Subject: Slider for small assembly machines

Hello,

We sell motion modules under our own label to builders of small assembly and packing machines, and have them made under contract. Our customers are moving from air cylinders to electric axes. We need an electric ball screw linear slider, complete with its motor, for about 6,000 a year.

The stroke is 450 mm. It must carry 40 kg level at 500 mm/s, and 10 kg upright at 200 mm/s, and hold that upright load when the power fails. Tooling often hangs off the table, so allow static moments of 101 N m in roll and 46 N m in pitch. It should return to a point within 0.05 mm.

It has to fit a bay 720 mm long, 160 mm wide with its cables, and 70 mm high. One fitter lifts it in, so keep it under 6 kg.

Our machine beds have eight M5 threads, 60 mm across in four rows at 150 mm pitch, and two 5 mm pins on the centre line, 440 mm apart, the first 25 mm inside an end row. Our tooling plates take six M6 screws, 44 mm across and 21 mm apart, and two 5 mm pins at opposite corners, 48 by 60 mm apart. They sit 60 mm above the bed.

The supply is 24 V DC, 56 W in steady use. The controller stands in our cabinet and has its own 5 V output for feedback. Any plastic housing round the electrics must be rated V-0.

The machines stand indoors, at 5 to 40 °C, with cardboard dust and now and then a dropped screw. Neither may fall into the mechanism. Customers must be able to change whatever keeps the dust out with hand tools, without taking the slider off the machine.

We aim at a factory cost of 340 euros. Please tell us early if one of these demands drives that figure.

Regards,
Product management, motion modules

## Design

## What the loads ask

The moving table will weigh about 0.6 kg. Upright, screw and brake therefore hold 10.6 × 9.81 = 104 N. Level, the payload weighs 392 N, and 101 N m of roll means that it hangs 258 mm off centre. Roll is the hard case for guide, slider and rail screws. A runaway at full speed brings ½ × 40.6 × 0.5² = 5.1 J to the end stops. Motor, screw, pulleys and brake disc, about 4.6 × 10⁻⁵ kg m² at 196 rad/s, add 0.9 J: 6.0 J in all.

## Fitting 450 mm of stroke into 720 mm

| Choice | Options | Result |
|---|---|---|
| Motor place | In line | 606 mm to the body's end, 30 mm of bearing housing and 115 mm of covered motor make 751 mm before any coupling: too long |
| | **Beside the body, by belt** | 663 mm |
| Screw lead | 10 mm | 3,000 rpm, above the 2,610 rpm that whirling allows |
| | **16 mm** | 1,875 rpm, 188 N |
| | 24 mm | 125 N, only 21 N above the upright load |
| Motor | Servo | Keeps its force at speed, but costs more |
| | **Step motor with encoder** | Serves the cost aim; force falls with speed |
| Dust seal | Bellows | Folded to a sixth, 90 mm at each end of the table, where a band's hood takes 26 mm: 128 mm more in all, too long |
| | **Steel band** | No added length |

The 596 mm body divides into 456 mm of travel, a 95 mm slider, a 5 mm nut flange and 20 mm of buffer at each end. The rated stroke leaves 3 mm at each end. A pair of 12 mm buffers would take about 4.9 J, 1.1 J less than a runaway brings. At 20 mm the pair gives 5.8 mm and takes 4.9 × 20 / 12 = 8.2 J, at the same 2.8 kN.

## A screw that stays below whirling

The screw is 12 mm in diameter, 10 mm at the groove's root, with 610 mm between bearing centres. Taken as simply supported, and with a fifth kept in hand against whirling, it may turn at 9.7 × 10⁷ × 10 / 610² = 2,610 rpm. At 16 mm lead it needs 1,875 rpm.

A preloaded angular contact pair fixes the drive end. The far end floats in a 698 bearing with 1.5 mm of room for length errors and heat. A rolled C7 screw is enough, since the brief asks for repeatability and not for absolute accuracy, and it serves the cost aim.

## Motor, belt and brake

The motor gives 0.55 N m running: 0.55 × 2π × 0.87 / 0.016 = 188 N at the table. That holds to about 200 mm/s. At 500 mm/s about 80 N is left, so a 40 kg load gains speed there at less than 2 m/s².

Two 32-tooth pulleys and a 76-tooth, 3 mm belt set the centres at 66 mm. The motor cover then clears the drive-end housing by 0.7 mm; one tooth fewer brings the motor 1.5 mm closer, and they clash. Peak torque of 1.0 N m pulls 65 N on the belt. Pulling the motor outward with 70 N keeps the slack side just taut.

The upright load puts 104 × 0.016 / 2π = 0.26 N m on the brake, which holds 0.8 N m.

## Carrying 101 N m on one rail

One 24 mm wide rail lies under the screw. Two narrow rails would need a second accurate seat, parallel to the first. A long and a short block together bear 13.8 kN and 173 N m: 101/173 + 0.39/13.8 gives a static safety of 1.6. The long block alone, scaled by its steel length, bears about 103 N m and leaves no margin.

Roll tips the rail about its edge with 101 / 0.012 = 8.4 kN. At 20 mm pitch four or five M4 screws share this, 1.7 to 2.1 kN each. Tightened to 2.4 N m they hold 3.0 kN. At 40 mm pitch only two or three would share it, and the rail could lift.

The slider's 13 mm neck passes through the body's 15 mm slot. Its 3.9 mm deck is the tightest section: bent alone, it sees 2.2 kN × 14.9 mm over 61 mm of net length, about 210 MPa. The alloy yields near 276 MPa. The table clamped on top shares that load.

## A lid that lifts under the table

A 24 mm spring steel band covers the slot by 4.5 mm on each side, held down by magnetic strips. Acetal guides lift it 7 mm under the table, and a holder at each end lays it down again. In its 40 mm bends the 0.1 mm strip sees 193,000 × 0.1 / 80 = 241 MPa. The four bends travel with the table, so the strip is kept thin.

## Pieces and tools for 6,000 a year

| Pieces | Material | Process and what it asks |
|---|---|---|
| Body | Aluminium 6063-T6 | Extruded; sole, ends and rail seat milled |
| Slider, table | Aluminium 6061-T6 | Extruded; seats milled |
| Housings A and B, return plate | Aluminium A380 | Die-cast; drafted sides, 0.4 mm stock on machined faces |
| Pulleys | Aluminium 6061-T6 | Cut from extruded toothed bar, turned |
| Cover plate, pulley flanges | Aluminium 5052-H32 | Blanked flat |
| Bearing stopper | Steel S355 | Blanked, zinc plated |
| Seal band; band stoppers | Stainless 301; 304 | Cropped strip; blanked |
| Collar; magnet cup | Stainless 303; brass C360 | Turned |
| Band holders, band guides | Acetal | Moulded; slide dry on the band |
| Cover sleeve, motor cover | PC-ABS V0 | Moulded; 0.5° draft |
| Grommet | NBR | Moulded |
| Encoder board | FR4 | Soldered |

Extrusion and casting dies cost money once and save milling on every unit. Dowels locate both housings and the return plate, so screw clearance does not decide the alignment.

Guide, screw, bearings, motor, brake and belt are bought.

## Feedback and leads

A magnet on the motor's tail faces the encoder board. At 800 counts a turn, one count is 0.02 mm of travel. Motor, brake and encoder leads are tied to a board screw, so a pull does not reach the solder. They leave through one grommet. No lead moves with the table.

## Building it and opening it again

1. Bond the magnets, and screw the rail down against its shoulder.
2. Build slider, blocks, table and screw as one carriage, and run it in.
3. Fit the fixed bearings and their housing. Run the carriage to the open end and tighten the nut there, where a gauge centres the screw.
4. Close the far end. Fit return plate, pulleys, motor and belt, then the covers.
5. Thread the band, snap on the holders and clamp both ends.

To change the band, undo four M2 screws, pry off the holders and draw it out through the table. The belt lies behind four screws. The table's own screws enter from below, so changing the table or a guide block means taking the carriage out. That is the price of a clear top face.

## Check against the brief

| Target | Verdict |
|---|---|
| Stroke 450 mm | Met: 456 mm between buffers |
| 40 kg at 500 mm/s | To be tested: about 80 N left at that speed |
| 10 kg upright at 200 mm/s | Met by calculation: 188 N against 104 N. It will not run upright at 500 mm/s |
| Hold without power | Met at the brake, three times over; a broken belt would still drop the load. The manual must therefore call for a guard that keeps people out from under an upright load, and for a prop under it during service. The hazard stays open: a full fall brings up to 10.6 × 9.81 × 0.456 = 47 J, and the buffers take 8.2 J. It needs a brake on the screw itself, or a guard proven to catch the load |
| Roll 101 N m | To be tested: guide safety 1.6, deck stress as above |
| Pitch 46 N m | To be tested: 46 / 0.0537 = 860 N on each block, small for the guide |
| Return within 0.05 mm | To be tested: one count is 0.02 mm, belt and nut add to it |
| 720 × 160 × 70 mm | Met: 663 × 142 × 63 mm, over screw heads and plugs |
| Under 6 kg | Met: about 5.2 kg |
| Bed and tooling patterns, 60 mm height | Met at the table face; missed by tooling that overhangs the motor or drive end |
| 24 V, 56 W | To be tested: by rating, motor 50 W and brake 6 W make 56 W, with nothing in hand. At 200 mm/s, 0.55 N m is 43 W at the shaft, which leaves 7 W for the motor's losses. If the steady draw is higher, the brake's holding current must come down |
| V-0 housings | To be tested: the grade is V-0, but its certificate must cover the 1.0 mm ribs |
| 5 to 40 °C, dust and dropped screws | To be tested: heat of motor, brake and encoder board under the closed cover at 40 °C; cardboard dust and screws dropped on the band |
| Seal changed in place | Met: four M2 screws and two snapped holders come off with the body still bolted down |
| 340 euros | Not costed; step motor, rolled screw and extrusions serve it. Roll adds a second guide block and doubles the rail screws, and the upright load adds the brake: quotes must show which demand drives the figure |

Besides the broken belt, two weak spots remain. The motor cover stands 2.9 mm above the table face and the drive-end housing 2 mm, so tooling that overhangs there needs a spacer. Would the buyer accept 64 mm above the bed for it, on a 4 mm spacer? The buffers take an estimated 8.2 J against the 6.0 J of a runaway. A motor that pushes on at its 340 N peak adds up to 340 × 0.0058 = 2.0 J, which uses up nearly all the margin: this needs a crash test. It must also show that buffers 20 mm long and 9 mm thick don't fold sideways.

The model that follows has neither the spacer nor a brake on the screw. Release waits for the crash test, for the screw brake or a proven guard, for the tests and costing still open in the table, and for the buyer's answer on the spacer. Of the bay's length 57 mm is left, and of the weight 0.8 kg.

design.py (build123d, millimetres) builds the pieces and their assembly, and ends with product, the parts list, where each made piece names the folder of its shop programs. Part 1 of 2:

FILE: design.py
"""Electric ball screw slider, size 32: stroke 450, lead 16, step motor with brake folded back beside the body.

x runs across the body, y along it toward the drive end, z up. Castings, covers and round pieces are built along their own z.
"""
from math import copysign, cos, pi, radians, sin, tan

from build123d import *


# Axis
TRAVEL = 456  # 450 rated and 3 to each buffer
AXIS_Z = 32  # screw and motor
SCREW_D, LEAD, JOURNAL_D, BALL_D, BALL_CIRCLE_D = 12, 16, 8, 2.5, 12.5
PAYLOAD_KG, ROLL_NM, PITCH_NM = 40, 101, 46  # level payload and static moments

# Shop sizes
PITCH = {2: 0.4, 3: 0.5, 4: 0.7, 6: 1}
CLEAR = {2: 2.4, 3: 3.4, 4: 4.5}
DRILL_PAST = 2.5  # pitches of core hole under a blind thread
LEAD_IN = 0.4
CORNERS = ((1, -1), (1, 1), (-1, 1), (-1, -1))
CAST_STOCK, CAST_DRAFT, CORE_DRAFT, CORE_R, CAST_WALL = 0.4, 1, 1.8, 0.5, 2  # the castings' sides are drafted
DOWEL_D, DOWEL_L, DOWEL_DEPTH = 4, 8, 4.5
PRESS_D, SLIP_D, SLOT_RUN = 3.98, 4.03, 1  # two m6 dowels are pressed into one piece, and slip into a hole and a slot in the other
MOULD_PLAY = 0.2

# Body
BODY_Y, BODY_L, BODY_W, BODY_H = 10, 596, 70, 46
BODY_END, BODY_MID = BODY_Y + BODY_L, BODY_Y + BODY_L / 2
LEDGE_Z, UPPER_W, LEDGE_R, ROOT_R, TOP_R = 28.5, 48, 2, 1.5, 3.5
FLUTE_FROM, FLUTE_TO, FLUTE_DEPTH, FLUTE_RAMP = 7.5, 23.5, 1, 3  # the shallow channel along each side
SLOT_W, LIP_Z, BODY_WALL, SOLE_T, WAIST_Z = 15, 43, 2.5, 4.5, 27
BAND_Z, RECESS_W = 45.5, 25
RAIL_Z, SEAT_PLAY, SHOULDER_X, SHOULDER_Z = 6.5, 0.2, 15, 8  # the rail lies against the right shoulder
MOUNT_D, MOUNT_X, MOUNT_PITCH, MOUNT_END, MOUNT_ROWS = 5.5, 30, 150, 23, 4
MOUNT_HOLES = [(s * MOUNT_X, BODY_L / 2 - MOUNT_END - k * MOUNT_PITCH) for s in (1, -1) for k in range(MOUNT_ROWS)[::s]]
SOLE_PIN, SOLE_SLOT = (0, 250), (0, -190)  # 5 H9 hole and slot that pin the axis to the machine
PORT_X, PORT_LOW, PORT_HIGH = 28, 5.5, 23
PORT_THREAD, REAR_PORT_LOW, REAR_DOWEL_Z = 9.2, 9, 16
FRONT_SCREWS = [(-PORT_X, PORT_HIGH), (PORT_X, PORT_LOW)]
FRONT_DOWELS = [(-PORT_X, PORT_LOW), (PORT_X, PORT_HIGH)]
REAR_SCREWS = [(s * PORT_X, z) for s in (1, -1) for z in (REAR_PORT_LOW, PORT_HIGH)]
REAR_DOWELS = [(s * PORT_X, REAR_DOWEL_Z) for s in (1, -1)]

# Ball guide of the MGW12 pattern
# A long block (H) and, clear of the nut's screws, a short one (C) bear 13.8 kN and 173 N m of roll: a static safety of 1.6 at the rated load.
# The rail has twice the usual screws: the rated roll pulls 1.9 kN on one, against 3 kN of preload.
RAIL_W, RAIL_H, RAIL_L, RAIL_PITCH, RAIL_GRIP, RAIL_SCREWS = 24, 8.5, 592, 20, 4, 29
RAIL_HOLES = [(0, (k - (RAIL_SCREWS - 1) / 2) * RAIL_PITCH) for k in range(RAIL_SCREWS)]
RACE_Z, RACE_R, GUIDE_PLAY = 6, 1.2, 0.03
BLOCK_W, BLOCK_H, BLOCK_HOLE_X, BLOCK_THREAD = 40, 14, 14, 3.6
LONG_Y, LONG_L, LONG_STEEL_L, LONG_PITCH = 27.5, 60.4, 45.8, 28
SHORT_Y, SHORT_L, SHORT_STEEL_L, SHORT_PITCH = -26.2, 46.1, 31.3, 15
LONG_HOLES, SHORT_HOLES = [[(sx * BLOCK_HOLE_X, sy * pitch / 2) for sx, sy in CORNERS] for pitch in (LONG_PITCH, SHORT_PITCH)]
BLOCK_HOLES = [(x, LONG_Y + y) for x, y in LONG_HOLES] + [(x, SHORT_Y + y) for x, y in SHORT_HOLES]

# Ball nut
NUT_D, NUT_SPIGOT, NUT_FLANGE_D, NUT_FLANGE, NUT_CAP = 22, 26, 40, 5, 7
NUT_BORE_D = NUT_D + 0.3  # the nut finds the screw's axis before its flange is tightened
NUT_HOLES = [(sx * 13, sy * 7) for sx, sy in CORNERS]

# Table, and the slider under it
TABLE_Y, TABLE_L, TABLE_W, TABLE_Z = 536, 70, 60, 60
PAD_W, PAD_Z, SKIRT_Z = 57, 57.5, 46.6
WORK_HOLES = [(s * 22, k * 21) for s in (1, -1) for k in (-s, 0, s)]  # M6, the size 32 table pattern
PIN_D, PIN_DEPTH, PIN_X, PIN_Y = 5, 5, 24, 30  # 5 H9 hole and slot
DECK_Z, SHELF_Z, DECK_W, TUNNEL_W, TUNNEL_Z = 50.5, 50, 55, 26, 54
SLIDER_L, SLIDER_TAIL, SLIDER_W, SLIDER_TOP, NECK_W, ARCH_W = 90, 5, 38, 42.2, 13, 15  # the tail covers the long block
DATUM_T, DATUM_H, DATUM_GAP = 2.5, 3, 8  # the shoulder for both guide blocks, notched under the table screws
FORK_W, FORK_Y, FORK_Z, FORK_R = 36, 38, 45, 4.5  # the deck's ends are forked where the band comes down
SPINE_W, SPINE_Z = 25.2, 51.1  # the deck is thicker over the neck, to carry the roll moment
REBATE_W, REBATE_H, REBATE_R = 1, 1.9, 8  # under the deck's corners, for the band holders' hooks
SLIDER_Z, SKIRT_X = RAIL_Z + BLOCK_H, DECK_W / 2 + 0.4
BLOCK_SEAT_Z, ACCESS_D, M3_THREAD = 37.5, 5.8, 6.5
DECK_SCREWS = [(s * 23.5, s * y) for s in (1, -1) for y in (-28, -7, 14)]  # between the work holes, outside the guide blocks
DECK_DOWELS = [(17, y) for y in (30, -26)]
DECK_SINK_D, DECK_SINK = 6.2, 1.6
NUT_Y, NUT_BORE_L, NUT_THREAD = TABLE_Y - SLIDER_L / 2, NUT_SPIGOT + 0.5, 6

# Seal band and what guides it
BAND_W, BAND_T = 24, 0.1
BAND_RISE, BAND_CREST, BAND_R, BAND_SLOPE = 7, 27, 40, 23  # 240 MPa in the bends, under half of what the strip endures
STRIP_W, STRIP_T, STRIP_BED_W, STRIP_BED_Z = 3, 1, 3.6, BAND_Z - 1.2  # the magnets lie just under the band
STRIP_X = (RECESS_W - STRIP_BED_W) / 2
LINER_W, LINER_T = 19, 0.25
STOPPER_L, STOPPER_T, STOPPER_X, STOPPER_SINK_D, M2_THREAD = 7, 1.5, 8.5, 4.5, 4.2
STOPPER_YS = (BODY_Y - STOPPER_L / 2, BODY_END + STOPPER_L / 2)
BAND_HOLE_D = 4.5  # wide, so that the band is drawn flat before the stoppers clamp it
HOLDER_L, HOLDER_WALL, HOLDER_DRAFT, RAMP_W, RAMP_FROM, RAMP_END_Z = 26, 1.5, 3, 26, 3, 6.6
WING_TAPER, WING_SWEEP, WING_FALL, WING_R, HOLDER_GAP = 1, 1.2, 1.5, 2.6, 0.15
PEG_D, PEG_L, PEG_HOLE_D, HOLDER_PEG_X, HOLDER_PEG_Y = 2.7, 3, 3, 22, 5.4
HOOK_X, HOOK_H, HOOK_L, PRY_L, PRY_H = DECK_W / 2 - 0.45, REBATE_H - MOULD_PLAY, 9, 4, 1
PRESSER_Y, PRESSER_T, NOSE_LIFT = 22, 1.2, 0.9  # lets the nose over the band stopper's edge if the buffers give too far
SHOE_W, SHOE_L, SHOE_H, SHOE_PEG_X = 25, 8, BAND_Z + BAND_RISE - SPINE_Z, 4
HOLDER_HOLES = [(s * HOLDER_PEG_X, e * (TABLE_L / 2 + HOLDER_PEG_Y)) for e in (1, -1) for s in (e, -e)]
SHOE_HOLES = [(s * SHOE_PEG_X, e * BAND_CREST) for e in (1, -1) for s in (e, -e)]

# Housings
BUFFER_X, BUFFER_D, BUFFER_STUD, BUFFER_THREAD = 16, 9, 5, 6.2
BUFFER_L = NUT_Y - NUT_FLANGE - TRAVEL - BODY_Y
EARS = [(s * BUFFER_X, AXIS_Z) for s in (1, -1)]
HEAD_POCKET_D, HEAD_POCKET, END_TOP, END_PAD_TOP = 8, 2, 44.5, 46.3
END_WALL, END_BOSS_X, END_BOSS_HALF, END_POCKET_AT, END_POCKET = 2.3, 22.5, 4, (16, 39), (11.2, 7)
END_BEARING_D, END_BEARING_W, END_RELIEF_D, END_ROOM = 19, 6, 16, 7.5  # 698
END_SEAT_D = END_BEARING_D - 0.01  # a light press; the journal floats in the inner ring, and its shoulder keeps the bearing in
END_FLOAT = 1.5  # from that shoulder to the inner ring: room for the lengths of screw and body, and for heat
HOUSING_L, CASE_BOTTOM, CASE_TOP, CASE_R, SLOPE_Z = 30, 1, 62, 2.5, 44
NOTCH_W, NOTCH_L, NOTCH_R = 30, 8, 2.5
FLOOR_T, BEARING_D, BEARING_W, SHOULDER_D = 4, 22, 7, 18  # a 708A pair
BOSS_D, EAR_W, SCREW_BOSS_W, DOWEL_BOSS_W, LID_BOSS_W, RIB_T, RIB_H, SLOPE_WALL = 29, 9, 7.5, 6.5, 5.6, 3, 10, 2.3
BEARING_Y = BODY_END + FLOOR_T
BEARING_END = BEARING_Y + 2 * BEARING_W
PLATE_Y, PLATE_L, PLATE_W = BODY_END + HOUSING_L, 25, 132.5
BOSS_Z = PLATE_Y - BEARING_END + 0.7  # a matched pair may be 0.5 under width: its outer rings still stand proud, and the stopper squeezes them
RETAINER_T, RETAINER_D, RETAINER_EAR_D = 3, 40, 14
PLATE_X, PLATE_END, PLATE_FLARE = (BODY_W - PLATE_W) / 2, PLATE_Y + PLATE_L, 0.4
CASE_Z, CASE_H = (CASE_TOP + CASE_BOTTOM) / 2, CASE_TOP - CASE_BOTTOM
PLATE_SCREWS = [(sx * 17, CASE_Z + sy * 23.5) for sx, sy in CORNERS]
PLATE_DOWELS = [(29, 36), (-29, 36)]
LID_T, LID_LIP, LID_PLAY, LID_THREAD = 1.5, 1.2, 0.4, 8
LID_SCREWS = [(PLATE_X + sx * 38, CASE_Z + sy * 25) for sx, sy in CORNERS]

# Belt drive, HTD 3M
BELT_PITCH, BELT_TEETH, BELT_W, BELT_BACK, PULLEY_TEETH, PITCH_LINE = 3, 76, 9, 1.2, 32, 0.38
MOTOR_X = -(BELT_TEETH - PULLEY_TEETH) * BELT_PITCH / 2
PULLEY_R = PULLEY_TEETH * BELT_PITCH / (2 * pi) - PITCH_LINE
GROOVE_R, GROOVE_DEPTH, TIP_R = 0.95, 1.3, 0.25
PULLEY_Y, HUB_D, HUB_L, FACE_W = PLATE_Y + 2, 18, 7.5, 10.5
NUT_POCKET_D, NUT_POCKET = 21, 3
RIM_D, RIM_T, RIM_BORE, RIM_SEAT_D, STAKE_D, STAKE_L = 35, 1, 22, 21.9, 23, 0.5
SET_SCREW_WAYS = ((1, 0, 0), (0, -1, 0))
SET_SCREW_Z, SET_SCREW_L, KEY_W, KEY_L, KEY_SUNK, KEYWAY_TO = 3, 6, 2, 10, 1.2, 5
KEY_Y, LOCK_NUT_Y = PULLEY_Y + 7, PULLEY_Y + HUB_L + FACE_W - NUT_POCKET
COLLAR_D, COLLAR_BORE, COLLAR_L = 12, 8.1, PULLEY_Y - BEARING_END
TENSION_SLOT, WASHER_D, WASHER_BORE, WASHER_T, WASHER_SEAT_W, WASHER_SINK = 3, 9, 4.3, 0.8, 9.4, 0.2
WASHER_Y = PLATE_Y + FLOOR_T - WASHER_SINK

# Motor with NEMA 23 flange, brake and encoder
MOTOR_W, MOTOR_L, MOTOR_FLANGE, PILOT_D, PILOT_SLOT_W, MOTOR_HOLE = 56.4, 54, 11, 38.1, 38.2, 47.14 / 2
SHAFT_D, SHAFT_FLAT, SHAFT_L, TAIL_L = 6.35, 2.7, 20.6, 27
MOTOR_SCREWS = [(sx * MOTOR_HOLE, sy * MOTOR_HOLE) for sx, sy in CORNERS]
SLEEVE_SCREWS = MOTOR_SCREWS[::2]  # into the back of the same tapped holes
BRAKE_Y, BRAKE_D, BRAKE_L, BRAKE_PCD, BRAKE_SEAT, BRAKE_THREAD = PLATE_Y - MOTOR_L, 50, 22, 42, 15, 7.5
BRAKE_SCREWS = [(BRAKE_PCD / 2 * cos(radians(a)), BRAKE_PCD / 2 * sin(radians(a))) for a in (30, 150, 270)]
BOARD_SCREWS = [(x, -y) for x, y in BRAKE_SCREWS]
SPACER_L, BOARD_D, BOARD_T, BOARD_HOLE_D, BOARD_NOTCH_R = 12, 50, 1.6, 3.2, 2.5
BOARD_Y = BRAKE_Y - BRAKE_L - SPACER_L
CUP_D, CUP_L, CUP_BORE, CUP_GRIP, CUP_VENT_D = 10, 8, 6.4, 4, 3
MAGNET_D, MAGNET_L, MAGNET_SEAT_D = 6, 2.5, 6.1
CUP_Y = BRAKE_Y - TAIL_L + CUP_GRIP
SOCKET_AT, SOCKET_H, MATED_H = (13, 5), 4.2, 7.3
MOTOR_LEAD_AT, BRAKE_LEAD_AT = (14, -24), (23.5, -14)
TIE_AT, TIE_T, TIE_W, TIE_H, BUNDLE_D = BOARD_SCREWS[1], 1.5, 2.5, 11, 8.1
BUNDLE = {"encoder": (-0.3, 2), "brake": (2.5, 0), "motor": (-0.3, -2)}  # where each lead lies in the tie

# Motor covers
COVER_W, COVER_H, COVER_R, COVER_WALL, COVER_DRAFT, COVER_EDGE_R = 60.6, 61.8, 6, 1.8, 0.5, 4.5
SLEEVE_L, COVER_L = 41, 74
SEAM_HALF = COVER_H / 2 - SLEEVE_L * tan(radians(COVER_DRAFT))
SLIT_X, SLIT_W, SLIT_L = 12.5, 1.2, 15
TAB_W, TAB_L, TAB_T, TAB_OUT = 16, 8.5, 1.1, 29.1
WELL_D, WELL_FLOOR = 7.4, 3.5
BARB_W, BARB_H, BARB_FROM, BARB_TO, BARB_RAMP = 6, 0.8, 2, 5.4, 35
SPIGOT_L, SPIGOT_T, SPIGOT_LEG, SPIGOT_PLAY = 4, 1.4, 9, 0.1  # in two corners of the seam
STAY_FROM, STAY_T, STAY_ANGLE, STAY_LEAD_IN = 26, 1, 45, 1.5  # the cover's corner ribs, which bear on the brake
GROMMET_Y, GROMMET_L, GROMMET_W, GROMMET_H, GROMMET_LAP = 542, 24, 22, 7.5, 2
GROMMET_X = MOTOR_X - COVER_W / 2 + (PLATE_Y - GROMMET_Y) * tan(radians(COVER_DRAFT))
LEAD_OUT, LEADS = 3.7, {"encoder": (4, 5), "brake": (3, 0), "motor": (4, -5)}  # diameter and height off the motor's axis
LEAD_SQUEEZE, WALL_SQUEEZE = 0.4, 0.2  # the grommet's holes and groove are so much under size
PLUG_X, PLUG_Y, PLUG_L, PLUG_SPREAD, LEAD_BEND_R = -102, 575, 14, 2.7, 12.6

UP = (Align.CENTER, Align.CENTER, Align.MIN)
DOWN = (Align.CENTER, Align.CENTER, Align.MAX)
PARTING = Plane.XY.offset(-CAST_STOCK)  # of the three castings' dies


def mirrored(half, middle=()):
    """A whole outline from its right half, and what lies between the halves."""
    return [*half, *middle, *((-x, y, r) for x, y, r in reversed(half))]


def outline(corners, plane=Plane.XY):
    """A sketch through corners (x, y, radius)."""
    with BuildSketch(plane) as sketch:
        with BuildLine():
            turn = sum(a[0] * b[1] - a[1] * b[0] for a, b in zip(corners, corners[1:] + corners[:1]))
            Polyline([c[:2] for c in corners][::1 if turn > 0 else -1], close=True)
        make_face()
        for x, y, r in corners:
            if r:
                fillet(sketch.vertices().sort_by_distance((x, y, 0))[0], r)
    return sketch.sketch


def cores(sketch, depth, angle, r=0.0):
    """A die core on each face of the sketch, drafted along z, with its tip rounded to r."""
    blocks = [Solid.extrude(face, (0, 0, depth)) for face in sketch.faces()]
    blocks = [block.draft(block.faces().sort_by(Axis.Z)[1:-1], Plane.XY.offset(sketch.faces()[0].center().Z), angle) for block in blocks]
    return [block.fillet(r, block.edges().group_by(Axis.Z)[-1]) if r else block for block in blocks]


def face_at(axis, level, way=1):
    """A work plane square to y or z that looks along way; its own x and y read as (x, z) or (x, y)."""
    return lambda u, v: Location(Plane((u, level, v), z_dir=(0, way, 0)) if axis == "y" else Plane((u, v, level), z_dir=(0, 0, way)))


def holes(face, spots, d, depth, mouth=0.0):
    """Flat-bottomed holes, with a 90 degree mouth of that diameter."""
    with Locations([face(*spot) for spot in spots]):
        Cylinder(d / 2, depth, align=DOWN, mode=Mode.SUBTRACT)
        if mouth:
            Cone(d / 2, mouth / 2, (mouth - d) / 2, align=DOWN, mode=Mode.SUBTRACT)


def core_depth(d, depth):
    return depth + DRILL_PAST * PITCH[d]


def tapped(face, spots, d, depth):
    """Blind tapped holes with their core holes."""
    holes(face, spots, d, depth)
    holes(face, spots, d - PITCH[d], core_depth(d, depth))


def reamed(face, spots, d, depth):
    """Blind dowel holes with their pilot holes."""
    holes(face, spots, d, depth, d + 2 * LEAD_IN)
    holes(face, spots, d - 0.2, depth + 1)


def slotted(face, spot, d, depth, turn=0):
    """The second pin's slot, with its lead-in: it locates across only, so the pins' pitch may stray."""
    plane = Plane(face(*spot)).reverse()
    for width, amount, taper in ((d, depth, 0), (d + 2 * LEAD_IN, 2 * LEAD_IN, 45)):
        with BuildSketch(plane) as slot:
            SlotCenterToCenter(SLOT_RUN, width, rotation=turn)
        extrude(slot.sketch, amount, taper=taper, mode=Mode.SUBTRACT)


def body_section(stock=0.0):
    """The body's extrusion; stock lies on the sole and in the rail's seat."""
    foot, upper, strip = BODY_W / 2, UPPER_W / 2, STRIP_X - STRIP_BED_W / 2
    outside = [(foot, -stock, 0), (foot, FLUTE_FROM, 0), (foot - FLUTE_DEPTH, FLUTE_FROM + FLUTE_RAMP, 0),
               (foot - FLUTE_DEPTH, FLUTE_TO - FLUTE_DEPTH, 0), (foot, FLUTE_TO, 0),
               (foot, LEDGE_Z, LEDGE_R), (upper, LEDGE_Z, ROOT_R), (upper, BODY_H, TOP_R), (RECESS_W / 2, BODY_H, 0)]
    lip = [(RECESS_W / 2, STRIP_BED_Z, 0), (strip, STRIP_BED_Z, 0), (strip, BAND_Z, 0),
           (SLOT_W / 2, BAND_Z, 0.4), (SLOT_W / 2, LIP_Z, 0.4)]
    inside = [(upper - BODY_WALL, LIP_Z, ROOT_R), (upper - BODY_WALL, WAIST_Z, 1), (upper, WAIST_Z - BODY_WALL, 1), (upper, SOLE_T, ROOT_R),
              (SHOULDER_X, SOLE_T, 1), (SHOULDER_X, SHOULDER_Z, 0.5)]
    datum, far = RAIL_W / 2 - stock, stock - RAIL_W / 2 - SEAT_PLAY
    seat = [(datum, SHOULDER_Z, 0), (datum, RAIL_Z + stock, 0), (far, RAIL_Z + stock, 0), (far, SHOULDER_Z, 0)]
    return mirrored(outside + lip + inside, seat)


def make_body():
    front, rear, sole = face_at("y", -BODY_L / 2, -1), face_at("y", BODY_L / 2), face_at("z", 0, -1)
    with BuildPart() as body:
        extrude(outline(body_section(), Plane.XZ), BODY_L / 2, both=True)
        holes(face_at("z", LEDGE_Z), MOUNT_HOLES, MOUNT_D, LEDGE_Z)  # for M5 bolts
        holes(face_at("z", RAIL_Z), RAIL_HOLES, 4, RAIL_Z)  # M4
        holes(sole, [SOLE_PIN], PIN_D, RAIL_Z, PIN_D + 2 * LEAD_IN)
        slotted(sole, SOLE_SLOT, PIN_D, RAIL_Z, 90)
        for face, screws, dowels in ((front, FRONT_SCREWS, FRONT_DOWELS), (rear, REAR_SCREWS, REAR_DOWELS)):
            tapped(face, screws, 4, PORT_THREAD)
            holes(face, dowels, PRESS_D, DOWEL_DEPTH, DOWEL_D + 2 * LEAD_IN)
    return body.part


def slider_section(stock=0.0):
    """The slider's extrusion: the deck over the body's lips, the neck in its slot, two legs on the guide blocks and the datum shoulder beside them"""
    side, arch, sole, datum, back = SLIDER_W / 2, ARCH_W / 2, SLIDER_Z - stock, BLOCK_W / 2 - stock, BLOCK_W / 2 + DATUM_T
    upper = [(SPINE_W / 2 + stock, SPINE_Z + stock, 0), (SPINE_W / 2 + stock, DECK_Z + stock, 0), (DECK_W / 2, DECK_Z + stock, 0), (DECK_W / 2, SKIRT_Z, 0.4),
             (NECK_W / 2, SKIRT_Z, 1), (NECK_W / 2, SLIDER_TOP, 1), (side, SLIDER_TOP, 1)]
    shoulder = [(side, SLIDER_Z + DATUM_H, 0.4), (back, SLIDER_Z + DATUM_H, 1), (back, SLIDER_Z - DATUM_H, 0.4), (BLOCK_W / 2 + LEAD_IN, SLIDER_Z - DATUM_H, 0),
                (datum, SLIDER_Z - DATUM_H + LEAD_IN + stock, 0), (datum, sole, 0)]
    legs = mirrored([(arch, sole, 0), (arch, AXIS_Z + arch, 7)])
    return mirrored(upper, [*shoulder, *legs, (-side, sole, 0)])


def make_slider():
    deck, spine, under, front = face_at("z", DECK_Z), face_at("z", SPINE_Z), face_at("z", SKIRT_Z, -1), face_at("y", -SLIDER_L / 2, -1)
    thick = DECK_Z - SKIRT_Z
    with BuildPart() as slider:
        extrude(outline(slider_section(), Plane.XZ.offset(SLIDER_L / 2)), -SLIDER_L - SLIDER_TAIL)
        with Locations((0, 0, SHELF_Z)), GridLocations(0, TABLE_L + HOLDER_L, 1, 2):  # shelves for the band holders
            Box(DECK_W, HOLDER_L, thick, align=UP, mode=Mode.SUBTRACT)
        with BuildSketch(Plane.XY.offset(FORK_Z)):
            with GridLocations(0, 2 * FORK_Y + HOLDER_L, 1, 2):
                RectangleRounded(FORK_W, HOLDER_L, FORK_R)
            with Locations((0, (SLIDER_L + HOLDER_L) / 2)):
                Rectangle(TABLE_W, HOLDER_L)
        extrude(amount=SPINE_Z - FORK_Z, mode=Mode.SUBTRACT)
        with BuildSketch(Plane.XY.offset(SKIRT_Z)), GridLocations(DECK_W + 2 * (REBATE_R - REBATE_W), TABLE_L + HOLDER_L, 2, 2):
            SlotCenterToCenter(HOLDER_L, 2 * REBATE_R, rotation=90)
        extrude(amount=REBATE_H, mode=Mode.SUBTRACT)
        with Locations([(x, y, SLIDER_Z) for x, y in DECK_SCREWS if x > 0]):
            Box(DATUM_GAP, DATUM_GAP, DATUM_H, align=DOWN, mode=Mode.SUBTRACT)
            Cylinder(DATUM_GAP / 2, DATUM_H, align=UP, mode=Mode.SUBTRACT)
        holes(front, [(0, AXIS_Z)], NUT_BORE_D, NUT_BORE_L, NUT_BORE_D + 2 * LEAD_IN)
        tapped(front, [(x, AXIS_Z + z) for x, z in NUT_HOLES], 3, NUT_THREAD)
        holes(spine, BLOCK_HOLES, ACCESS_D, SPINE_Z - BLOCK_SEAT_Z)
        holes(deck, BLOCK_HOLES, CLEAR[3], DECK_Z - SLIDER_Z)
        holes(deck, DECK_DOWELS, PRESS_D, thick, DOWEL_D + 2 * LEAD_IN)
        holes(deck, HOLDER_HOLES, PEG_HOLE_D, thick)
        holes(spine, SHOE_HOLES, PEG_HOLE_D, PEG_L + 0.5)
        holes(under, DECK_SCREWS, CLEAR[3], thick)
        holes(under, DECK_SCREWS, DECK_SINK_D, DECK_SINK)
    return slider.part


def table_section(stock=0.0):
    """Right half of the table's extrusion; the band runs through the tunnel under it."""
    return [(TUNNEL_W / 2, TUNNEL_Z, 1), (TUNNEL_W / 2, DECK_Z - stock, 0), (SKIRT_X, DECK_Z - stock, 0), (SKIRT_X, SKIRT_Z, 0.4),
            (TABLE_W / 2, SKIRT_Z, 0.4), (TABLE_W / 2, PAD_Z, 1.2), (PAD_W / 2, PAD_Z, 0), (PAD_W / 2, TABLE_Z + stock, 0)]


def make_table():
    top, under = face_at("z", TABLE_Z), face_at("z", DECK_Z, -1)
    with BuildPart() as table:
        extrude(outline(mirrored(table_section()), Plane.XZ), TABLE_L / 2, both=True)
        chamfer(table.edges().group_by(Axis.Z)[-1], LEAD_IN)
        holes(top, WORK_HOLES, 6, TABLE_Z - DECK_Z, 6 + LEAD_IN)
        reamed(top, [(-PIN_X, -PIN_Y)], PIN_D, PIN_DEPTH)
        slotted(top, (PIN_X, PIN_Y), PIN_D, PIN_DEPTH, 90)
        tapped(under, DECK_SCREWS, 3, M3_THREAD)
        reamed(under, DECK_DOWELS[:1], SLIP_D, PIN_DEPTH)
        slotted(under, DECK_DOWELS[1], SLIP_D, PIN_DEPTH, 90)
    return table.part


def holder_plan(inset=0.0):
    """The band holder from above: its wings taper and sweep back."""
    return mirrored([(TABLE_W / 2 - inset, HOLDER_GAP - inset, 0), (TABLE_W / 2 - WING_TAPER - inset, HOLDER_L - WING_SWEEP - inset, WING_R - inset),
                     (RAMP_W / 2 - 1, HOLDER_L - inset, 0)])


def holder_roof(drop=0.0):
    return Plane((0, 0, PAD_Z - SKIRT_Z - drop), z_dir=(0, WING_FALL, HOLDER_L))


def holder_skin():
    """The outside of the band holder: two wings, and a ramp that falls between them."""
    high = PAD_Z - SKIRT_Z
    with BuildPart() as trough:
        extrude(outline([(RAMP_FROM, high, 0), (HOLDER_L - 0.5, RAMP_END_Z, 2), (HOLDER_L + 0.1, -1, 0), (HOLDER_L + 2, -1, 0), (HOLDER_L + 2, high, 0)], Plane.YZ), RAMP_W, both=True)
        extrude(outline(mirrored([(RAMP_W / 2 - 0.5, -1, 0), (RAMP_W / 2 + 0.2, high, 0)]), Plane.XZ), 2 * HOLDER_L, both=True, mode=Mode.INTERSECT)
    with BuildPart() as skin:
        extrude(outline(holder_plan()), high + 1, taper=HOLDER_DRAFT)
        split(bisect_by=holder_roof(), keep=Keep.BOTTOM)
        fillet(skin.faces().sort_by(Axis.Z)[-1].edges().sort_by(Axis.Y)[1:], 1.2)
        add(trough.part, mode=Mode.SUBTRACT)
    return skin.part


def make_band_holder():
    """A hood at each end of the table; a rib behind its nose lays the band back on the magnets. It hooks under the deck, and lifts off when its sides are spread."""
    high, deck = PAD_Z - SKIRT_Z, SHELF_Z - SKIRT_Z
    nose = SKIRT_Z - BAND_Z - BAND_T - MOULD_PLAY
    pegs = [(s * HOLDER_PEG_X, HOLDER_PEG_Y) for s in (1, -1)]
    with BuildPart() as wings:  # the rooms inside them
        extrude(outline(holder_plan(HOLDER_WALL)), high, taper=HOLDER_DRAFT)
        split(bisect_by=holder_roof(HOLDER_WALL), keep=Keep.BOTTOM)
        extrude(outline(mirrored([(RAMP_W / 2 + 1.1, 0, 0), (RAMP_W / 2 + 1.5, high, 0)]), Plane.XZ), 2 * HOLDER_L, both=True, mode=Mode.SUBTRACT)
        with BuildSketch(Plane.XY.offset(deck)) as feet, Locations(pegs):
            Rectangle(1, HOOK_L)
        add(cores(feet.sketch, high - deck, -1), mode=Mode.SUBTRACT)
        with Locations([(*peg, deck - PEG_L) for peg in pegs]):
            Cone(PEG_D / 2 - 0.05, PEG_D / 2 + 0.1, high, align=UP, mode=Mode.SUBTRACT)
    with BuildPart() as holder:
        add(holder_skin())
        add(wings.part, mode=Mode.SUBTRACT)
        with BuildPart(mode=Mode.SUBTRACT):  # the band's way
            extrude(outline([(-1, 0, 0), (HOLDER_L - 1.6, 0, 0), (HOLDER_L - 2, RAMP_END_Z - 1.2, 0.6), (RAMP_FROM, high - 1.6, 0), (-1, high - 1.5, 0)], Plane.YZ), RAMP_W, both=True)
            extrude(outline(mirrored([(RAMP_W / 2 - 0.1, 0, 0), (RAMP_W / 2 - 0.3, high, 0)]), Plane.XZ), 2 * HOLDER_L, both=True, mode=Mode.INTERSECT)
        with BuildSketch():  # room for the slider's deck
            Rectangle(FORK_W, 2 * FORK_Y - TABLE_L + 1.2)
        extrude(amount=deck + MOULD_PLAY, taper=HOLDER_DRAFT, mode=Mode.SUBTRACT)
        with Locations((0, HOLDER_L)):  # room for the band stopper
            Box(RECESS_W, STOPPER_L, NOSE_LIFT, align=UP, mode=Mode.SUBTRACT)
        with BuildSketch(Plane.XY.offset(-nose)), Locations((0, PRESSER_Y)):
            Rectangle(BAND_W - 1, PRESSER_T)
        extrude(amount=nose + RAMP_END_Z, taper=-0.5)
        fillet(holder.edges().group_by(Axis.Z)[0].filter_by(Axis.X), 0.5)
        with Locations((0, HOLDER_PEG_Y + (HOOK_L + PRY_L) / 2 + 1)), GridLocations(TABLE_W, 0, 2, 1):  # pry notches
            Box(4 * HOLDER_WALL, PRY_L, PRY_H, align=UP, mode=Mode.SUBTRACT)
        for s in (1, -1):  # hooks
            hook = [(DECK_W / 2 + MOULD_PLAY, 0), (HOOK_X, HOOK_H - 0.5), (HOOK_X, HOOK_H), (TABLE_W / 2 - 1, HOOK_H), (TABLE_W / 2 - 1, 0)]
            extrude(outline([(s * x, z, 0) for x, z in hook], Plane.XZ.offset(-HOLDER_PEG_Y)), HOOK_L / 2, both=True)
    return holder.part


def make_band_guide():
    """An acetal shoe near each end of the spine that lifts the band; the table shuts it in"""
    with BuildPart() as shoe:
        with BuildSketch(Plane.YZ):
            with Locations((0, SHOE_H - BAND_R + 1)):
                Circle(BAND_R - 1)
            Rectangle(SHOE_L, 2 * SHOE_H, align=(Align.CENTER, Align.MIN), mode=Mode.INTERSECT)
        extrude(amount=SHOE_W / 2, both=True)
        with GridLocations(2 * SHOE_PEG_X, 0, 2, 1):
            Cylinder(PEG_D / 2, PEG_L, align=DOWN)
        chamfer(shoe.edges().group_by(Axis.Z)[0], LEAD_IN)
    return shoe.part


def band_ramp():
    """Length of the straight between the band's two bends, and the run of the whole ramp."""
    a = radians(BAND_SLOPE)
    straight = (BAND_RISE - 2 * BAND_R * (1 - cos(a))) / sin(a)
    return straight, 2 * BAND_R * sin(a) + straight * cos(a)


def make_seal_band():
    """Flat spring strip, rolled hard and so magnetic; the wave that the table lifts in it is elastic, and travels with the table."""
    corner, half = tan(radians(BAND_SLOPE / 2)), BAND_T / 2
    crest, foot = BAND_CREST + BAND_R * corner, BAND_CREST + band_ramp()[1] - BAND_R * corner
    sides = []
    for t in (-half, half):
        wave = [(foot + t * corner, half + t, BAND_R - t), (crest + t * corner, BAND_RISE + half + t, BAND_R + t)]
        sides.append([(BODY_END + STOPPER_L - TABLE_Y, half + t, 0), *mirrored(wave), (BODY_Y - STOPPER_L - TABLE_Y, half + t, 0)])
    with BuildPart() as band:
        extrude(outline(sides[0] + sides[1][::-1], Plane.YZ), BAND_W / 2, both=True)
        holes(face_at("z", BAND_T), [(s * STOPPER_X, y - TABLE_Y) for y in STOPPER_YS for s in (1, -1)], BAND_HOLE_D, BAND_T)
    return band.part


def stopper_corners():
    return [(sx * BAND_W / 2, sy * STOPPER_L / 2, 1) for sx, sy in CORNERS]


def make_band_stopper():
    with BuildPart() as stopper:
        extrude(outline(stopper_corners()), STOPPER_T)
        holes(face_at("z", STOPPER_T), [(STOPPER_X, 0), (-STOPPER_X, 0)], CLEAR[2], STOPPER_T, STOPPER_SINK_D)  # flush screws
    return stopper.part


def housing_b_skin():
    """The outside of the far end's casting; z runs from the body's end outward."""
    with BuildPart() as skin:
        side = [(BODY_W / 2, 0.3, ROOT_R), (BODY_W / 2, LEDGE_Z, LEDGE_R), (UPPER_W / 2, LEDGE_Z, ROOT_R), (UPPER_W / 2, END_TOP, CASE_R)]
        extrude(outline(mirrored(side), PARTING), BODY_Y + CAST_STOCK, taper=1.5)
        fillet(skin.edges().group_by(Axis.Z)[-1], 1)
        extrude(outline(mirrored([(NOTCH_W / 2, LIP_Z, 0), (NOTCH_W / 2, END_PAD_TOP, 1)]), PARTING), STOPPER_L + CAST_STOCK, taper=2)
        with Locations([(*spot, BODY_Y) for spot in FRONT_SCREWS]):
            Cone(HEAD_POCKET_D / 2 - 0.1, HEAD_POCKET_D / 2 + 0.05, HEAD_POCKET, align=DOWN, mode=Mode.SUBTRACT)
    return skin.part


def housing_b_casting():
    with BuildPart() as casting:
        add(housing_b_skin())
        with BuildSketch(PARTING) as pockets:
            low, high, wall = PORT_LOW + END_BOSS_HALF, PORT_HIGH - END_BOSS_HALF, BODY_W / 2 - END_WALL
            add(outline(mirrored([(END_BOSS_X, END_WALL, 0), (END_BOSS_X, low, 0), (wall, low, 0), (wall, high, 0), (END_BOSS_X, high, 0),
                                  (UPPER_W / 2 - END_WALL, LEDGE_Z, 0)])))
            with Locations([(s * END_POCKET_AT[0], END_POCKET_AT[1]) for s in (1, -1)]):
                Rectangle(*END_POCKET)
            with Locations((0, AXIS_Z)):
                Circle(END_BEARING_D / 2 + 2.5, mode=Mode.SUBTRACT)
                Rectangle(CAST_WALL, 2 * AXIS_Z, mode=Mode.SUBTRACT)
            fillet(pockets.vertices(), 1)
        add(cores(pockets.sketch, END_ROOM - 0.5, 3.5, CORE_R), mode=Mode.SUBTRACT)
        with Locations((0, AXIS_Z, -CAST_STOCK)):
            Cone(END_BEARING_D / 2 - 0.3, END_BEARING_D / 2 - 0.7, END_BEARING_W, align=UP, mode=Mode.SUBTRACT)
            Cone(END_RELIEF_D / 2 + 0.4, END_RELIEF_D / 2 - 0.1, END_ROOM + CAST_STOCK, align=UP, mode=Mode.SUBTRACT)
        with Locations([(*spot, -CAST_STOCK) for spot in FRONT_SCREWS]):
            Cone(CLEAR[4] / 2 + 0.5, CLEAR[4] / 2, BODY_Y - HEAD_POCKET + CAST_STOCK, align=UP, mode=Mode.SUBTRACT)
        with Locations([(*spot, -CAST_STOCK) for spot in FRONT_DOWELS]):
            Cone(1.7, 1.35, DOWEL_DEPTH + 1, align=UP, mode=Mode.SUBTRACT)
    return casting.part


def make_housing_b():
    rear = face_at("z", 0, -1)
    with BuildPart() as housing:
        add(housing_b_casting())
        split(bisect_by=Plane.XY)
        holes(rear, [(0, AXIS_Z)], END_SEAT_D, END_BEARING_W, END_SEAT_D + 2 * LEAD_IN)
        holes(rear, FRONT_DOWELS[:1], SLIP_D, BODY_Y, SLIP_D + 2 * LEAD_IN)
        slotted(rear, FRONT_DOWELS[1], SLIP_D, DOWEL_DEPTH)
        tapped(rear, EARS, 4, BUFFER_THREAD)
        with Locations((0, BAND_Z, 0)):
            Box(RECESS_W, 2, BODY_Y, align=(Align.CENTER, Align.MIN, Align.MIN), mode=Mode.SUBTRACT)
        tapped(face_at("y", BAND_Z), [(s * STOPPER_X, STOPPER_L / 2) for s in (1, -1)], 2, M2_THREAD)
    return housing.part


def housing_slope(inset=0.0):
    return Plane((0, SLOPE_Z, HOUSING_L), z_dir=(0, 1, 1)).offset(-inset)


def housing_a_skin():
    """The outside of the drive end's casting; z runs from the return plate to the body."""
    with BuildPart() as skin:
        with BuildSketch(PARTING), Locations((0, CASE_Z)):
            Rectangle(BODY_W, CASE_H)
        extrude(amount=HOUSING_L + 2 * CAST_STOCK, taper=CAST_DRAFT)
        split(bisect_by=housing_slope(), keep=Keep.BOTTOM)
        fillet(skin.edges().filter_by_position(Axis.Z, 1, 2 * HOUSING_L), CASE_R)
        with BuildSketch(Plane((0, BAND_Z + 0.2 + NOTCH_L, HOUSING_L + 1), x_dir=(1, 0, 0), z_dir=(0, 0, -1))):
            RectangleRounded(NOTCH_W - 1.4, 2 * NOTCH_L, 1.2)
        extrude(amount=NOTCH_L + 0.2, taper=3, mode=Mode.SUBTRACT)
        with Locations([(*spot, HOUSING_L + CAST_STOCK) for spot in EARS]):  # cored for the buffers' studs
            Cone(1.25, 1.55, 8, align=DOWN, mode=Mode.SUBTRACT)
    return skin.part


def housing_a_casting():
    floor = HOUSING_L - FLOOR_T
    on_floor = Plane((0, AXIS_Z, floor), x_dir=(-1, 0, 0), z_dir=(0, 0, -1))
    with BuildPart() as room:
        with BuildSketch(PARTING) as mouth:
            with Locations((0, CASE_Z)):
                Rectangle(BODY_W - 2 * CAST_WALL, CASE_H - 2 * CAST_WALL)
            with Locations([(x, y + copysign(4, y - CASE_Z)) for x, y in PLATE_SCREWS]):
                SlotCenterToCenter(8, SCREW_BOSS_W, rotation=90, mode=Mode.SUBTRACT)
            with Locations([(x + copysign(4, x), y) for x, y in PLATE_DOWELS]):
                SlotCenterToCenter(8, DOWEL_BOSS_W, mode=Mode.SUBTRACT)
            fillet([v for v in mouth.vertices() if abs(v.X) > BODY_W / 2 - 2.1 or abs(v.Y - CASE_Z) > CASE_H / 2 - 2.1], 1.6)
        extrude(amount=floor + CAST_STOCK, taper=CORE_DRAFT)
        split(bisect_by=housing_slope(SLOPE_WALL), keep=Keep.BOTTOM)
        fillet(room.faces().filter_by(lambda face: face.normal_at().Z > 0.5).edges(), CORE_R)
        with BuildSketch(on_floor), Locations((0, BAND_Z - RIB_T + NOTCH_L - AXIS_Z)):  # the wall round the band stopper's notch
            RectangleRounded(NOTCH_W + 2 * CAST_WALL, 2 * NOTCH_L, CAST_WALL)
        extrude(amount=NOTCH_L + 2.5 - FLOOR_T, taper=3, mode=Mode.SUBTRACT)
        with BuildSketch(on_floor):
            Circle(BOSS_D / 2)
            SlotCenterToCenter(2 * BUFFER_X, EAR_W)
        extrude(amount=floor - BOSS_Z + CAST_STOCK, taper=2, mode=Mode.SUBTRACT)
        with BuildSketch(on_floor), Locations((0, -AXIS_Z / 2)):  # rib
            Rectangle(RIB_T, AXIS_Z)
        extrude(amount=RIB_H, taper=3, mode=Mode.SUBTRACT)
    with BuildPart() as casting:
        add(housing_a_skin())
        add(room.part, mode=Mode.SUBTRACT)
        with Locations((0, AXIS_Z, BOSS_Z - CAST_STOCK)):
            Cone(BEARING_D / 2 - 0.25, BEARING_D / 2 - 0.8, floor - BOSS_Z, align=UP, mode=Mode.SUBTRACT)
        with Locations((0, AXIS_Z, floor - CAST_STOCK)):
            Cone(SHOULDER_D / 2, SHOULDER_D / 2 - 0.4, FLOOR_T + 2 * CAST_STOCK, align=UP, mode=Mode.SUBTRACT)
        with Locations([(*spot, -CAST_STOCK) for spot in PLATE_SCREWS] + [(*spot, BOSS_Z - CAST_STOCK) for spot in EARS]):
            Cone(1.55, 1.25, 9, align=UP, mode=Mode.SUBTRACT)
    return casting.part


def make_housing_a():
    rear, front, boss = face_at("z", 0, -1), face_at("z", HOUSING_L), face_at("z", BOSS_Z, -1)
    with BuildPart() as housing:
        add(housing_a_casting())
        split(bisect_by=Plane.XY)
        split(bisect_by=Plane.XY.offset(HOUSING_L), keep=Keep.BOTTOM)
        with Locations((0, AXIS_Z, BOSS_Z)):
            Box(2 * BUFFER_X + EAR_W + 1, BOSS_D + 1, 1, align=DOWN, mode=Mode.SUBTRACT)
        holes(boss, [(0, AXIS_Z)], BEARING_D, HOUSING_L - FLOOR_T - BOSS_Z, BEARING_D + 2 * LEAD_IN)
        holes(boss, EARS, 4 - PITCH[4], HOUSING_L)
        holes(boss, EARS, 4, PORT_THREAD)
        holes(front, EARS, 4, BUFFER_THREAD)
        holes(front, REAR_SCREWS, CLEAR[4], FLOOR_T)
        holes(front, REAR_DOWELS[:1], SLIP_D, FLOOR_T, SLIP_D + 2 * LEAD_IN)
        slotted(front, REAR_DOWELS[1], SLIP_D, FLOOR_T)
        tapped(rear, PLATE_SCREWS, 4, PORT_THREAD)
        reamed(rear, PLATE_DOWELS, PRESS_D, DOWEL_DEPTH)
        with BuildSketch(Plane((0, BAND_Z, HOUSING_L), x_dir=(1, 0, 0), z_dir=(0, 1, 0))):
            RectangleRounded(NOTCH_W, 2 * NOTCH_L, NOTCH_R)
        extrude(amount=CASE_TOP - BAND_Z, mode=Mode.SUBTRACT)
        tapped(face_at("y", BAND_Z), [(s * STOPPER_X, HOUSING_L - STOPPER_L / 2) for s in (1, -1)], 2, M2_THREAD)
    return housing.part


def case_rim(inset=0.0):
    """Corners of the belt case at its open rim, where its draft makes it widest."""
    w, h, r = PLATE_W / 2 + PLATE_FLARE - inset, CASE_H / 2 + PLATE_FLARE - inset, max(CASE_R + PLATE_FLARE - inset, 1.5)
    return [(PLATE_X + sx * w, CASE_Z + sy * h, r) for sx, sy in CORNERS]


def return_plate_skin():
    """The outside of the belt case; z runs from its open rim to the motor's face."""
    with BuildPart() as skin:
        extrude(outline(case_rim(), PARTING), PLATE_L + 2 * CAST_STOCK, taper=CAST_DRAFT)
    return skin.part


def return_plate_casting():
    floor = PLATE_L - FLOOR_T
    with BuildPart() as casting:
        add(return_plate_skin())
        with BuildSketch(PARTING) as mouth:
            add(outline([(x, y, 0) for x, y, _ in case_rim(CAST_WALL)]))
            with Locations([(x, y + copysign(4, y - CASE_Z)) for x, y in LID_SCREWS]):
                SlotCenterToCenter(8, LID_BOSS_W, rotation=90, mode=Mode.SUBTRACT)
            rows = mouth.vertices().group_by(Axis.Y)
            fillet(rows[0] + rows[-1], 1.5)
        add(cores(mouth.sketch, floor + CAST_STOCK, CORE_DRAFT, CORE_R), mode=Mode.SUBTRACT)
        extrude(outline(case_rim(LID_LIP), PARTING), LID_T + CAST_STOCK, taper=3, mode=Mode.SUBTRACT)
        with BuildSketch(Plane.XY.offset(floor)) as windows:
            with Locations((0, AXIS_Z)):
                Circle(HUB_D / 2 + 2)
            with Locations((MOTOR_X, AXIS_Z)):
                SlotCenterToCenter(TENSION_SLOT, PILOT_SLOT_W - 2 * CAST_STOCK)
        add(cores(windows.sketch, FLOOR_T + 1, 4), mode=Mode.SUBTRACT)
        with Locations([(*spot, LID_T) for spot in LID_SCREWS]):
            Cone(1.25, 1.05, M3_THREAD, align=UP, mode=Mode.SUBTRACT)
    return casting.part


def make_return_plate():
    front = face_at("z", PLATE_L)
    with BuildPart() as plate:
        add(return_plate_casting())
        split(bisect_by=Plane.XY)
        split(bisect_by=Plane.XY.offset(PLATE_L), keep=Keep.BOTTOM)
        with BuildSketch(Plane((MOTOR_X, AXIS_Z, PLATE_L))):  # NEMA 23 face, slotted to tension the belt
            SlotCenterToCenter(TENSION_SLOT, PILOT_SLOT_W)
            with Locations(MOTOR_SCREWS):
                SlotCenterToCenter(TENSION_SLOT, CLEAR[4])
        extrude(amount=-FLOOR_T - CORE_R, mode=Mode.SUBTRACT)
        with BuildSketch(Plane((MOTOR_X, AXIS_Z, 0))), Locations(MOTOR_SCREWS):  # seats for the washers
            SlotCenterToCenter(TENSION_SLOT, WASHER_SEAT_W)
        extrude(amount=PLATE_END - WASHER_Y, mode=Mode.SUBTRACT)
        holes(front, PLATE_SCREWS, CLEAR[4], FLOOR_T + CORE_R)
        holes(front, PLATE_DOWELS[:1], SLIP_D, FLOOR_T + CORE_R, SLIP_D + 2 * LEAD_IN)
        slotted(front, PLATE_DOWELS[1], SLIP_D, FLOOR_T + CORE_R)
        tapped(face_at("z", LID_T, -1), LID_SCREWS, 3, LID_THREAD)
    return plate.part


def make_cover_plate():
    """Closes the belt case from behind"""
    with BuildPart() as lid:
        extrude(outline(case_rim(LID_LIP + LID_PLAY)), LID_T)
        holes(face_at("z", LID_T), LID_SCREWS, CLEAR[3], LID_T)
    return lid.part


def retainer_corners():
    x, ear, r = BUFFER_X + RETAINER_EAR_D / 2, RETAINER_EAR_D / 2, RETAINER_D / 2
    return mirrored([(ear, -r, 8), (x, -ear + 1, 4), (x, ear - 1, 4), (ear, r, 8)])


def make_bearing_stopper():
    """Clamps the fixed bearings' outer rings"""
    with BuildPart() as stopper:
        extrude(outline(retainer_corners()), RETAINER_T)
        holes(face_at("z", RETAINER_T), [(0, 0)], SHOULDER_D, RETAINER_T)
        holes(face_at("z", RETAINER_T), [(BUFFER_X, 0), (-BUFFER_X, 0)], CLEAR[4], RETAINER_T)
    return stopper.part


def pulley_section():
    """The toothed bar that both pulleys are cut from"""
    with BuildSketch() as section:
        Circle(PULLEY_R)
        with PolarLocations(PULLEY_R - GROOVE_DEPTH + GROOVE_R + 1, PULLEY_TEETH):
            SlotCenterToCenter(2, 2 * GROOVE_R, mode=Mode.SUBTRACT)
        fillet(section.vertices().filter_by(lambda v: Vector(v).length > PULLEY_R - 0.01), TIP_R)
    return section.sketch


def make_screw_pulley():
    length = HUB_L + FACE_W
    with BuildPart() as pulley:
        extrude(Plane.XY.offset(HUB_L) * pulley_section(), FACE_W)
        Cylinder(HUB_D / 2, HUB_L, align=UP)
        chamfer(pulley.edges().group_by(Axis.Z)[0], LEAD_IN)
        holes(face_at("z", 0, -1), [(0, 0)], JOURNAL_D, length, JOURNAL_D + 2 * LEAD_IN)
        holes(face_at("z", length), [(0, 0)], NUT_POCKET_D, NUT_POCKET)
        Box(KEYWAY_TO, KEY_W, length, align=(Align.MIN, Align.CENTER, Align.MIN), mode=Mode.SUBTRACT)  # DIN 6885 keyway
    return pulley.part


def stake_length(lip_d, inner_d):
    """How long a lip of that diameter stands to have the staked lip's volume."""
    return round(STAKE_L * (STAKE_D ** 2 - inner_d ** 2) / (lip_d ** 2 - inner_d ** 2), 2)


def make_motor_pulley(lip_d=STAKE_D):
    """Its two seats are staked over the flanges"""
    inner, outer = [stake_length(lip_d, d) for d in (HUB_D, SHAFT_D)]
    with BuildPart() as pulley:
        extrude(Plane.XY.offset(HUB_L) * pulley_section(), FACE_W)
        Cylinder(HUB_D / 2, HUB_L, align=UP)
        chamfer(pulley.edges().group_by(Axis.Z)[0], LEAD_IN)
        with Locations((0, 0, HUB_L - RIM_T)):
            Cylinder(RIM_SEAT_D / 2, FACE_W + 2 * RIM_T, align=UP)
            Cylinder(lip_d / 2, inner, align=DOWN)
        with Locations((0, 0, HUB_L + FACE_W + RIM_T)):
            Cylinder(lip_d / 2, outer, align=UP)
        holes(face_at("z", 0, -1), [(0, 0)], SHAFT_D, SHAFT_L, SHAFT_D + 2 * LEAD_IN)
        with Locations([Plane((0, 0, SET_SCREW_Z), z_dir=way) for way in SET_SCREW_WAYS]):  # M3 set screws
            Cylinder(1.5, HUB_D, align=UP, mode=Mode.SUBTRACT)
    return pulley.part


def make_ring(outer_d, bore, length, edge=0.0):
    with BuildPart() as ring:
        Cylinder(outer_d / 2, length, align=UP)
        if edge:
            chamfer(ring.edges().filter_by(GeomType.CIRCLE), edge)
        Cylinder(bore / 2, length, align=UP, mode=Mode.SUBTRACT)
    return ring.part


def make_pulley_flange():
    return make_ring(RIM_D, RIM_BORE, RIM_T)


def make_collar():
    """Carries the lock nut's force from the pulley to the inner rings"""
    return make_ring(COLLAR_D, COLLAR_BORE, COLLAR_L, LEAD_IN)


def make_magnet_cup():
    """Centres the encoder's magnet on the motor's tail shaft"""
    with BuildPart() as cup:
        add(make_ring(CUP_D, CUP_VENT_D, CUP_L, LEAD_IN))
        holes(face_at("z", 0, -1), [(0, 0)], CUP_BORE, CUP_GRIP, CUP_BORE + 2 * LEAD_IN)
        holes(face_at("z", CUP_L), [(0, 0)], MAGNET_SEAT_D, MAGNET_L, MAGNET_SEAT_D + 2 * LEAD_IN)
    return cup.part


def cover_taper(start, length, inset=0.0):
    """A length of the one drafted tube that sleeve and motor cover share."""
    less = inset + start * tan(radians(COVER_DRAFT))
    with BuildPart() as taper:
        with BuildSketch():
            RectangleRounded(COVER_W - 2 * less, COVER_H - 2 * less, COVER_R - less)
        extrude(amount=length, taper=COVER_DRAFT)
    return taper.part


def spigots():
    """Two corner lips that centre the cover on the sleeve; they stand in the motor's free corner recesses"""
    with BuildPart() as lips:
        add(cover_taper(SLEEVE_L, SPIGOT_L, COVER_WALL + SPIGOT_PLAY))
        chamfer(lips.edges().group_by(Axis.Z)[-1], LEAD_IN)
        less = COVER_H / 2 - SEAM_HALF + COVER_WALL + SPIGOT_PLAY + SPIGOT_T
        with BuildSketch(Plane.XY.offset(SPIGOT_L).reverse()):
            RectangleRounded(COVER_W - 2 * less, COVER_H - 2 * less, COVER_R - less)
        extrude(amount=SPIGOT_L, taper=1, mode=Mode.SUBTRACT)
        with BuildSketch(), Locations([(s * MOTOR_W / 2, s * MOTOR_W / 2) for s in (1, -1)]):
            Rectangle(2 * SPIGOT_LEG, 2 * SPIGOT_LEG)
        extrude(amount=SPIGOT_L, taper=3, mode=Mode.INTERSECT)
    return lips.part


def sleeve_skin():
    """The outside of the sleeve that lengthens the motor cover for the brake, with two tabs for the cover's tongues."""
    lips = spigots()
    with BuildPart() as skin:
        with BuildSketch(Plane.XY.offset(SLEEVE_L)):
            Rectangle(TAB_W + 1, 2 * TAB_OUT)
        extrude(amount=TAB_L, taper=COVER_DRAFT)
        extrude(outline(mirrored([(TAB_W / 2, SLEEVE_L, 0), (TAB_W / 2 - 0.6, SLEEVE_L + TAB_L, 0)]), Plane.XZ), COVER_W, both=True, mode=Mode.INTERSECT)
        add(cover_taper(0, SLEEVE_L))
        with Locations((0, 0, SLEEVE_L)):
            add(lips)
        with Locations([(*spot, SLEEVE_L) for spot in SLEEVE_SCREWS]):  # wells for the two screws
            Cone(WELL_D / 2, WELL_D / 2 + 0.35, SLEEVE_L - MOTOR_FLANGE - WELL_FLOOR, align=DOWN, mode=Mode.SUBTRACT)
    return skin.part


def tab_window(side, reach):
    """The barb rests on a ramp through the tab's whole thickness, which takes up the tolerances and lets go at a firm pull"""
    inner, tip, low = TAB_OUT - TAB_T - 0.3, TAB_OUT + MOULD_PLAY - BARB_H, SLEEVE_L + BARB_FROM - 0.5
    foot, top = [(y, SLEEVE_L + BARB_TO + 0.05 + (y - tip) / tan(radians(BARB_RAMP))) for y in (inner, TAB_OUT)]
    edge = [(inner, low), foot, top, (inner + reach, top[1]), (inner + reach, low)]
    with BuildPart() as window:
        extrude(outline([(side * y, z, 0) for y, z in edge], Plane.YZ), BARB_W / 2 + 0.3, both=True)
    return window.part

def make_cover_sleeve():
    with BuildPart() as room:
        add(cover_taper(0, SLEEVE_L, COVER_WALL))
        for x, y in MOTOR_SCREWS:  # in the motor's corner recesses: two screw bosses, and two shelves under the lips
            with BuildSketch(Plane((x + copysign(5, x), y + copysign(5, y), SLEEVE_L), x_dir=(1, 0, 0), z_dir=(0, 0, -1))):
                RectangleRounded(20.6, 20.6, 5.3)
            extrude(amount=SLEEVE_L - MOTOR_FLANGE if (x, y) in SLEEVE_SCREWS else COVER_WALL, taper=COVER_DRAFT, mode=Mode.SUBTRACT)
        with Locations([(*spot, MOTOR_FLANGE) for spot in SLEEVE_SCREWS]):
            Cone(CLEAR[4] / 2, CLEAR[4] / 2 - 0.1, WELL_FLOOR, align=UP)
        with Locations((0, 0, SLEEVE_L)), GridLocations(0, 2 * TAB_OUT, 1, 2):  # roots of the tabs
            Box(TAB_W, 2 * TAB_T, 2.5, align=DOWN, mode=Mode.SUBTRACT)
        with BuildSketch(Plane.XY.offset(SLEEVE_L)):
            Rectangle(TAB_W + 2, 2 * (TAB_OUT - TAB_T))
        extrude(amount=TAB_L + 1, taper=COVER_DRAFT)
    with BuildPart() as sleeve:
        add(sleeve_skin())
        add([room.part, tab_window(1, 2), tab_window(-1, 2)], mode=Mode.SUBTRACT)
    return sleeve.part


def cover_skin(inset=0.0):
    with BuildPart() as skin:
        add(cover_taper(SLEEVE_L, COVER_L - inset, inset))
        fillet(skin.edges().group_by(Axis.Z)[-1], COVER_EDGE_R - inset)
    return skin.part


def grommet_window(reach):
    """The opening for the grommet in the cover's far side"""
    with BuildPart() as window:
        with BuildSketch(Plane((GROMMET_X - MOTOR_X + COVER_WALL + 0.3, 0, PLATE_Y - SLEEVE_L - GROMMET_Y), x_dir=(0, 0, 1), z_dir=(-1, 0, 0))):
            RectangleRounded(GROMMET_L - 2 * GROMMET_LAP, GROMMET_W - 2 * GROMMET_LAP, 2.5)
        extrude(amount=reach)
    return window.part


def barb_window(reach):
    """The room behind both barbs; it opens through the lower tongue only"""
    tongue = [(TAB_OUT + MOULD_PLAY - z * tan(radians(COVER_DRAFT)), z, 0) for z in (BARB_TO, SLIT_L)]
    with BuildPart() as window:
        extrude(outline([*tongue, (TAB_OUT - reach, SLIT_L, 0), (TAB_OUT - reach, BARB_TO, 0)], Plane.YZ), BARB_W / 2, both=True)
    return window.part


def slits(side, reach):
    """The two slits that free a tongue."""
    with BuildPart() as blades, Locations((0, side * (SEAM_HALF - COVER_WALL - 0.3 + reach / 2))), GridLocations(2 * SLIT_X, 0, 2, 1):
        Box(SLIT_W, reach, SLIT_L, align=UP)
    return blades.part


def make_motor_cover():
    relief = TAB_OUT + MOULD_PLAY
    with BuildPart() as room:
        add(cover_skin(COVER_WALL))
        with BuildSketch(Plane.XY.offset(STAY_FROM)), PolarLocations(BRAKE_D / 2 + MOULD_PLAY, 4, STAY_ANGLE):
            Rectangle(COVER_W / 2, STAY_T, align=(Align.MIN, Align.CENTER))
        extrude(amount=COVER_L - STAY_FROM, taper=-COVER_DRAFT, mode=Mode.SUBTRACT)
        with Locations((0, 0, STAY_FROM)):
            Cone(BRAKE_D / 2 + STAY_LEAD_IN, BRAKE_D / 2, 2 * STAY_LEAD_IN, align=UP)
    with BuildPart() as cover:
        add(cover_skin())
        add(room.part, mode=Mode.SUBTRACT)
        with BuildSketch():  # the tongues are thinner than the wall, to spring over the sleeve's tabs
            Rectangle(2 * SLIT_X, 2 * relief)
        extrude(amount=SLIT_L, taper=COVER_DRAFT, mode=Mode.SUBTRACT)
        for s in (1, -1):  # barbs
            barb = [(s * (relief + 0.2), BARB_FROM, 0), (s * relief, BARB_FROM, 0), (s * (relief - BARB_H), BARB_TO - 0.8, 0),
                    (s * (relief - BARB_H), BARB_TO, 0), (s * (relief + 0.2), BARB_TO, 0)]
            extrude(outline(barb, Plane.YZ), BARB_W / 2, both=True)
        add([slits(1, 4), slits(-1, 4), barb_window(COVER_H), grommet_window(4)], mode=Mode.SUBTRACT)
    return cover.part


def grommet_skin():
    """A rubber hood that turns the leads along the cover and seals round them; its groove grips the cover's wall."""
    with BuildPart() as skin:
        with BuildSketch():
            RectangleRounded(GROMMET_L, GROMMET_W, 3)
        extrude(amount=GROMMET_H, taper=3)
        fillet(skin.edges().group_by(Axis.Z)[-1], 1.2)
        with BuildSketch():
            RectangleRounded(GROMMET_L - 2 * GROMMET_LAP, GROMMET_W - 2 * GROMMET_LAP, 2.5)
        extrude(amount=WALL_SQUEEZE - COVER_WALL)
        with BuildSketch(Plane((0, 0, WALL_SQUEEZE - COVER_WALL), x_dir=(1, 0, 0), z_dir=(0, 0, -1))):
            RectangleRounded(GROMMET_L - GROMMET_LAP, GROMMET_W - GROMMET_LAP, 3)
        extrude(amount=1.4, taper=25)
    return skin.part
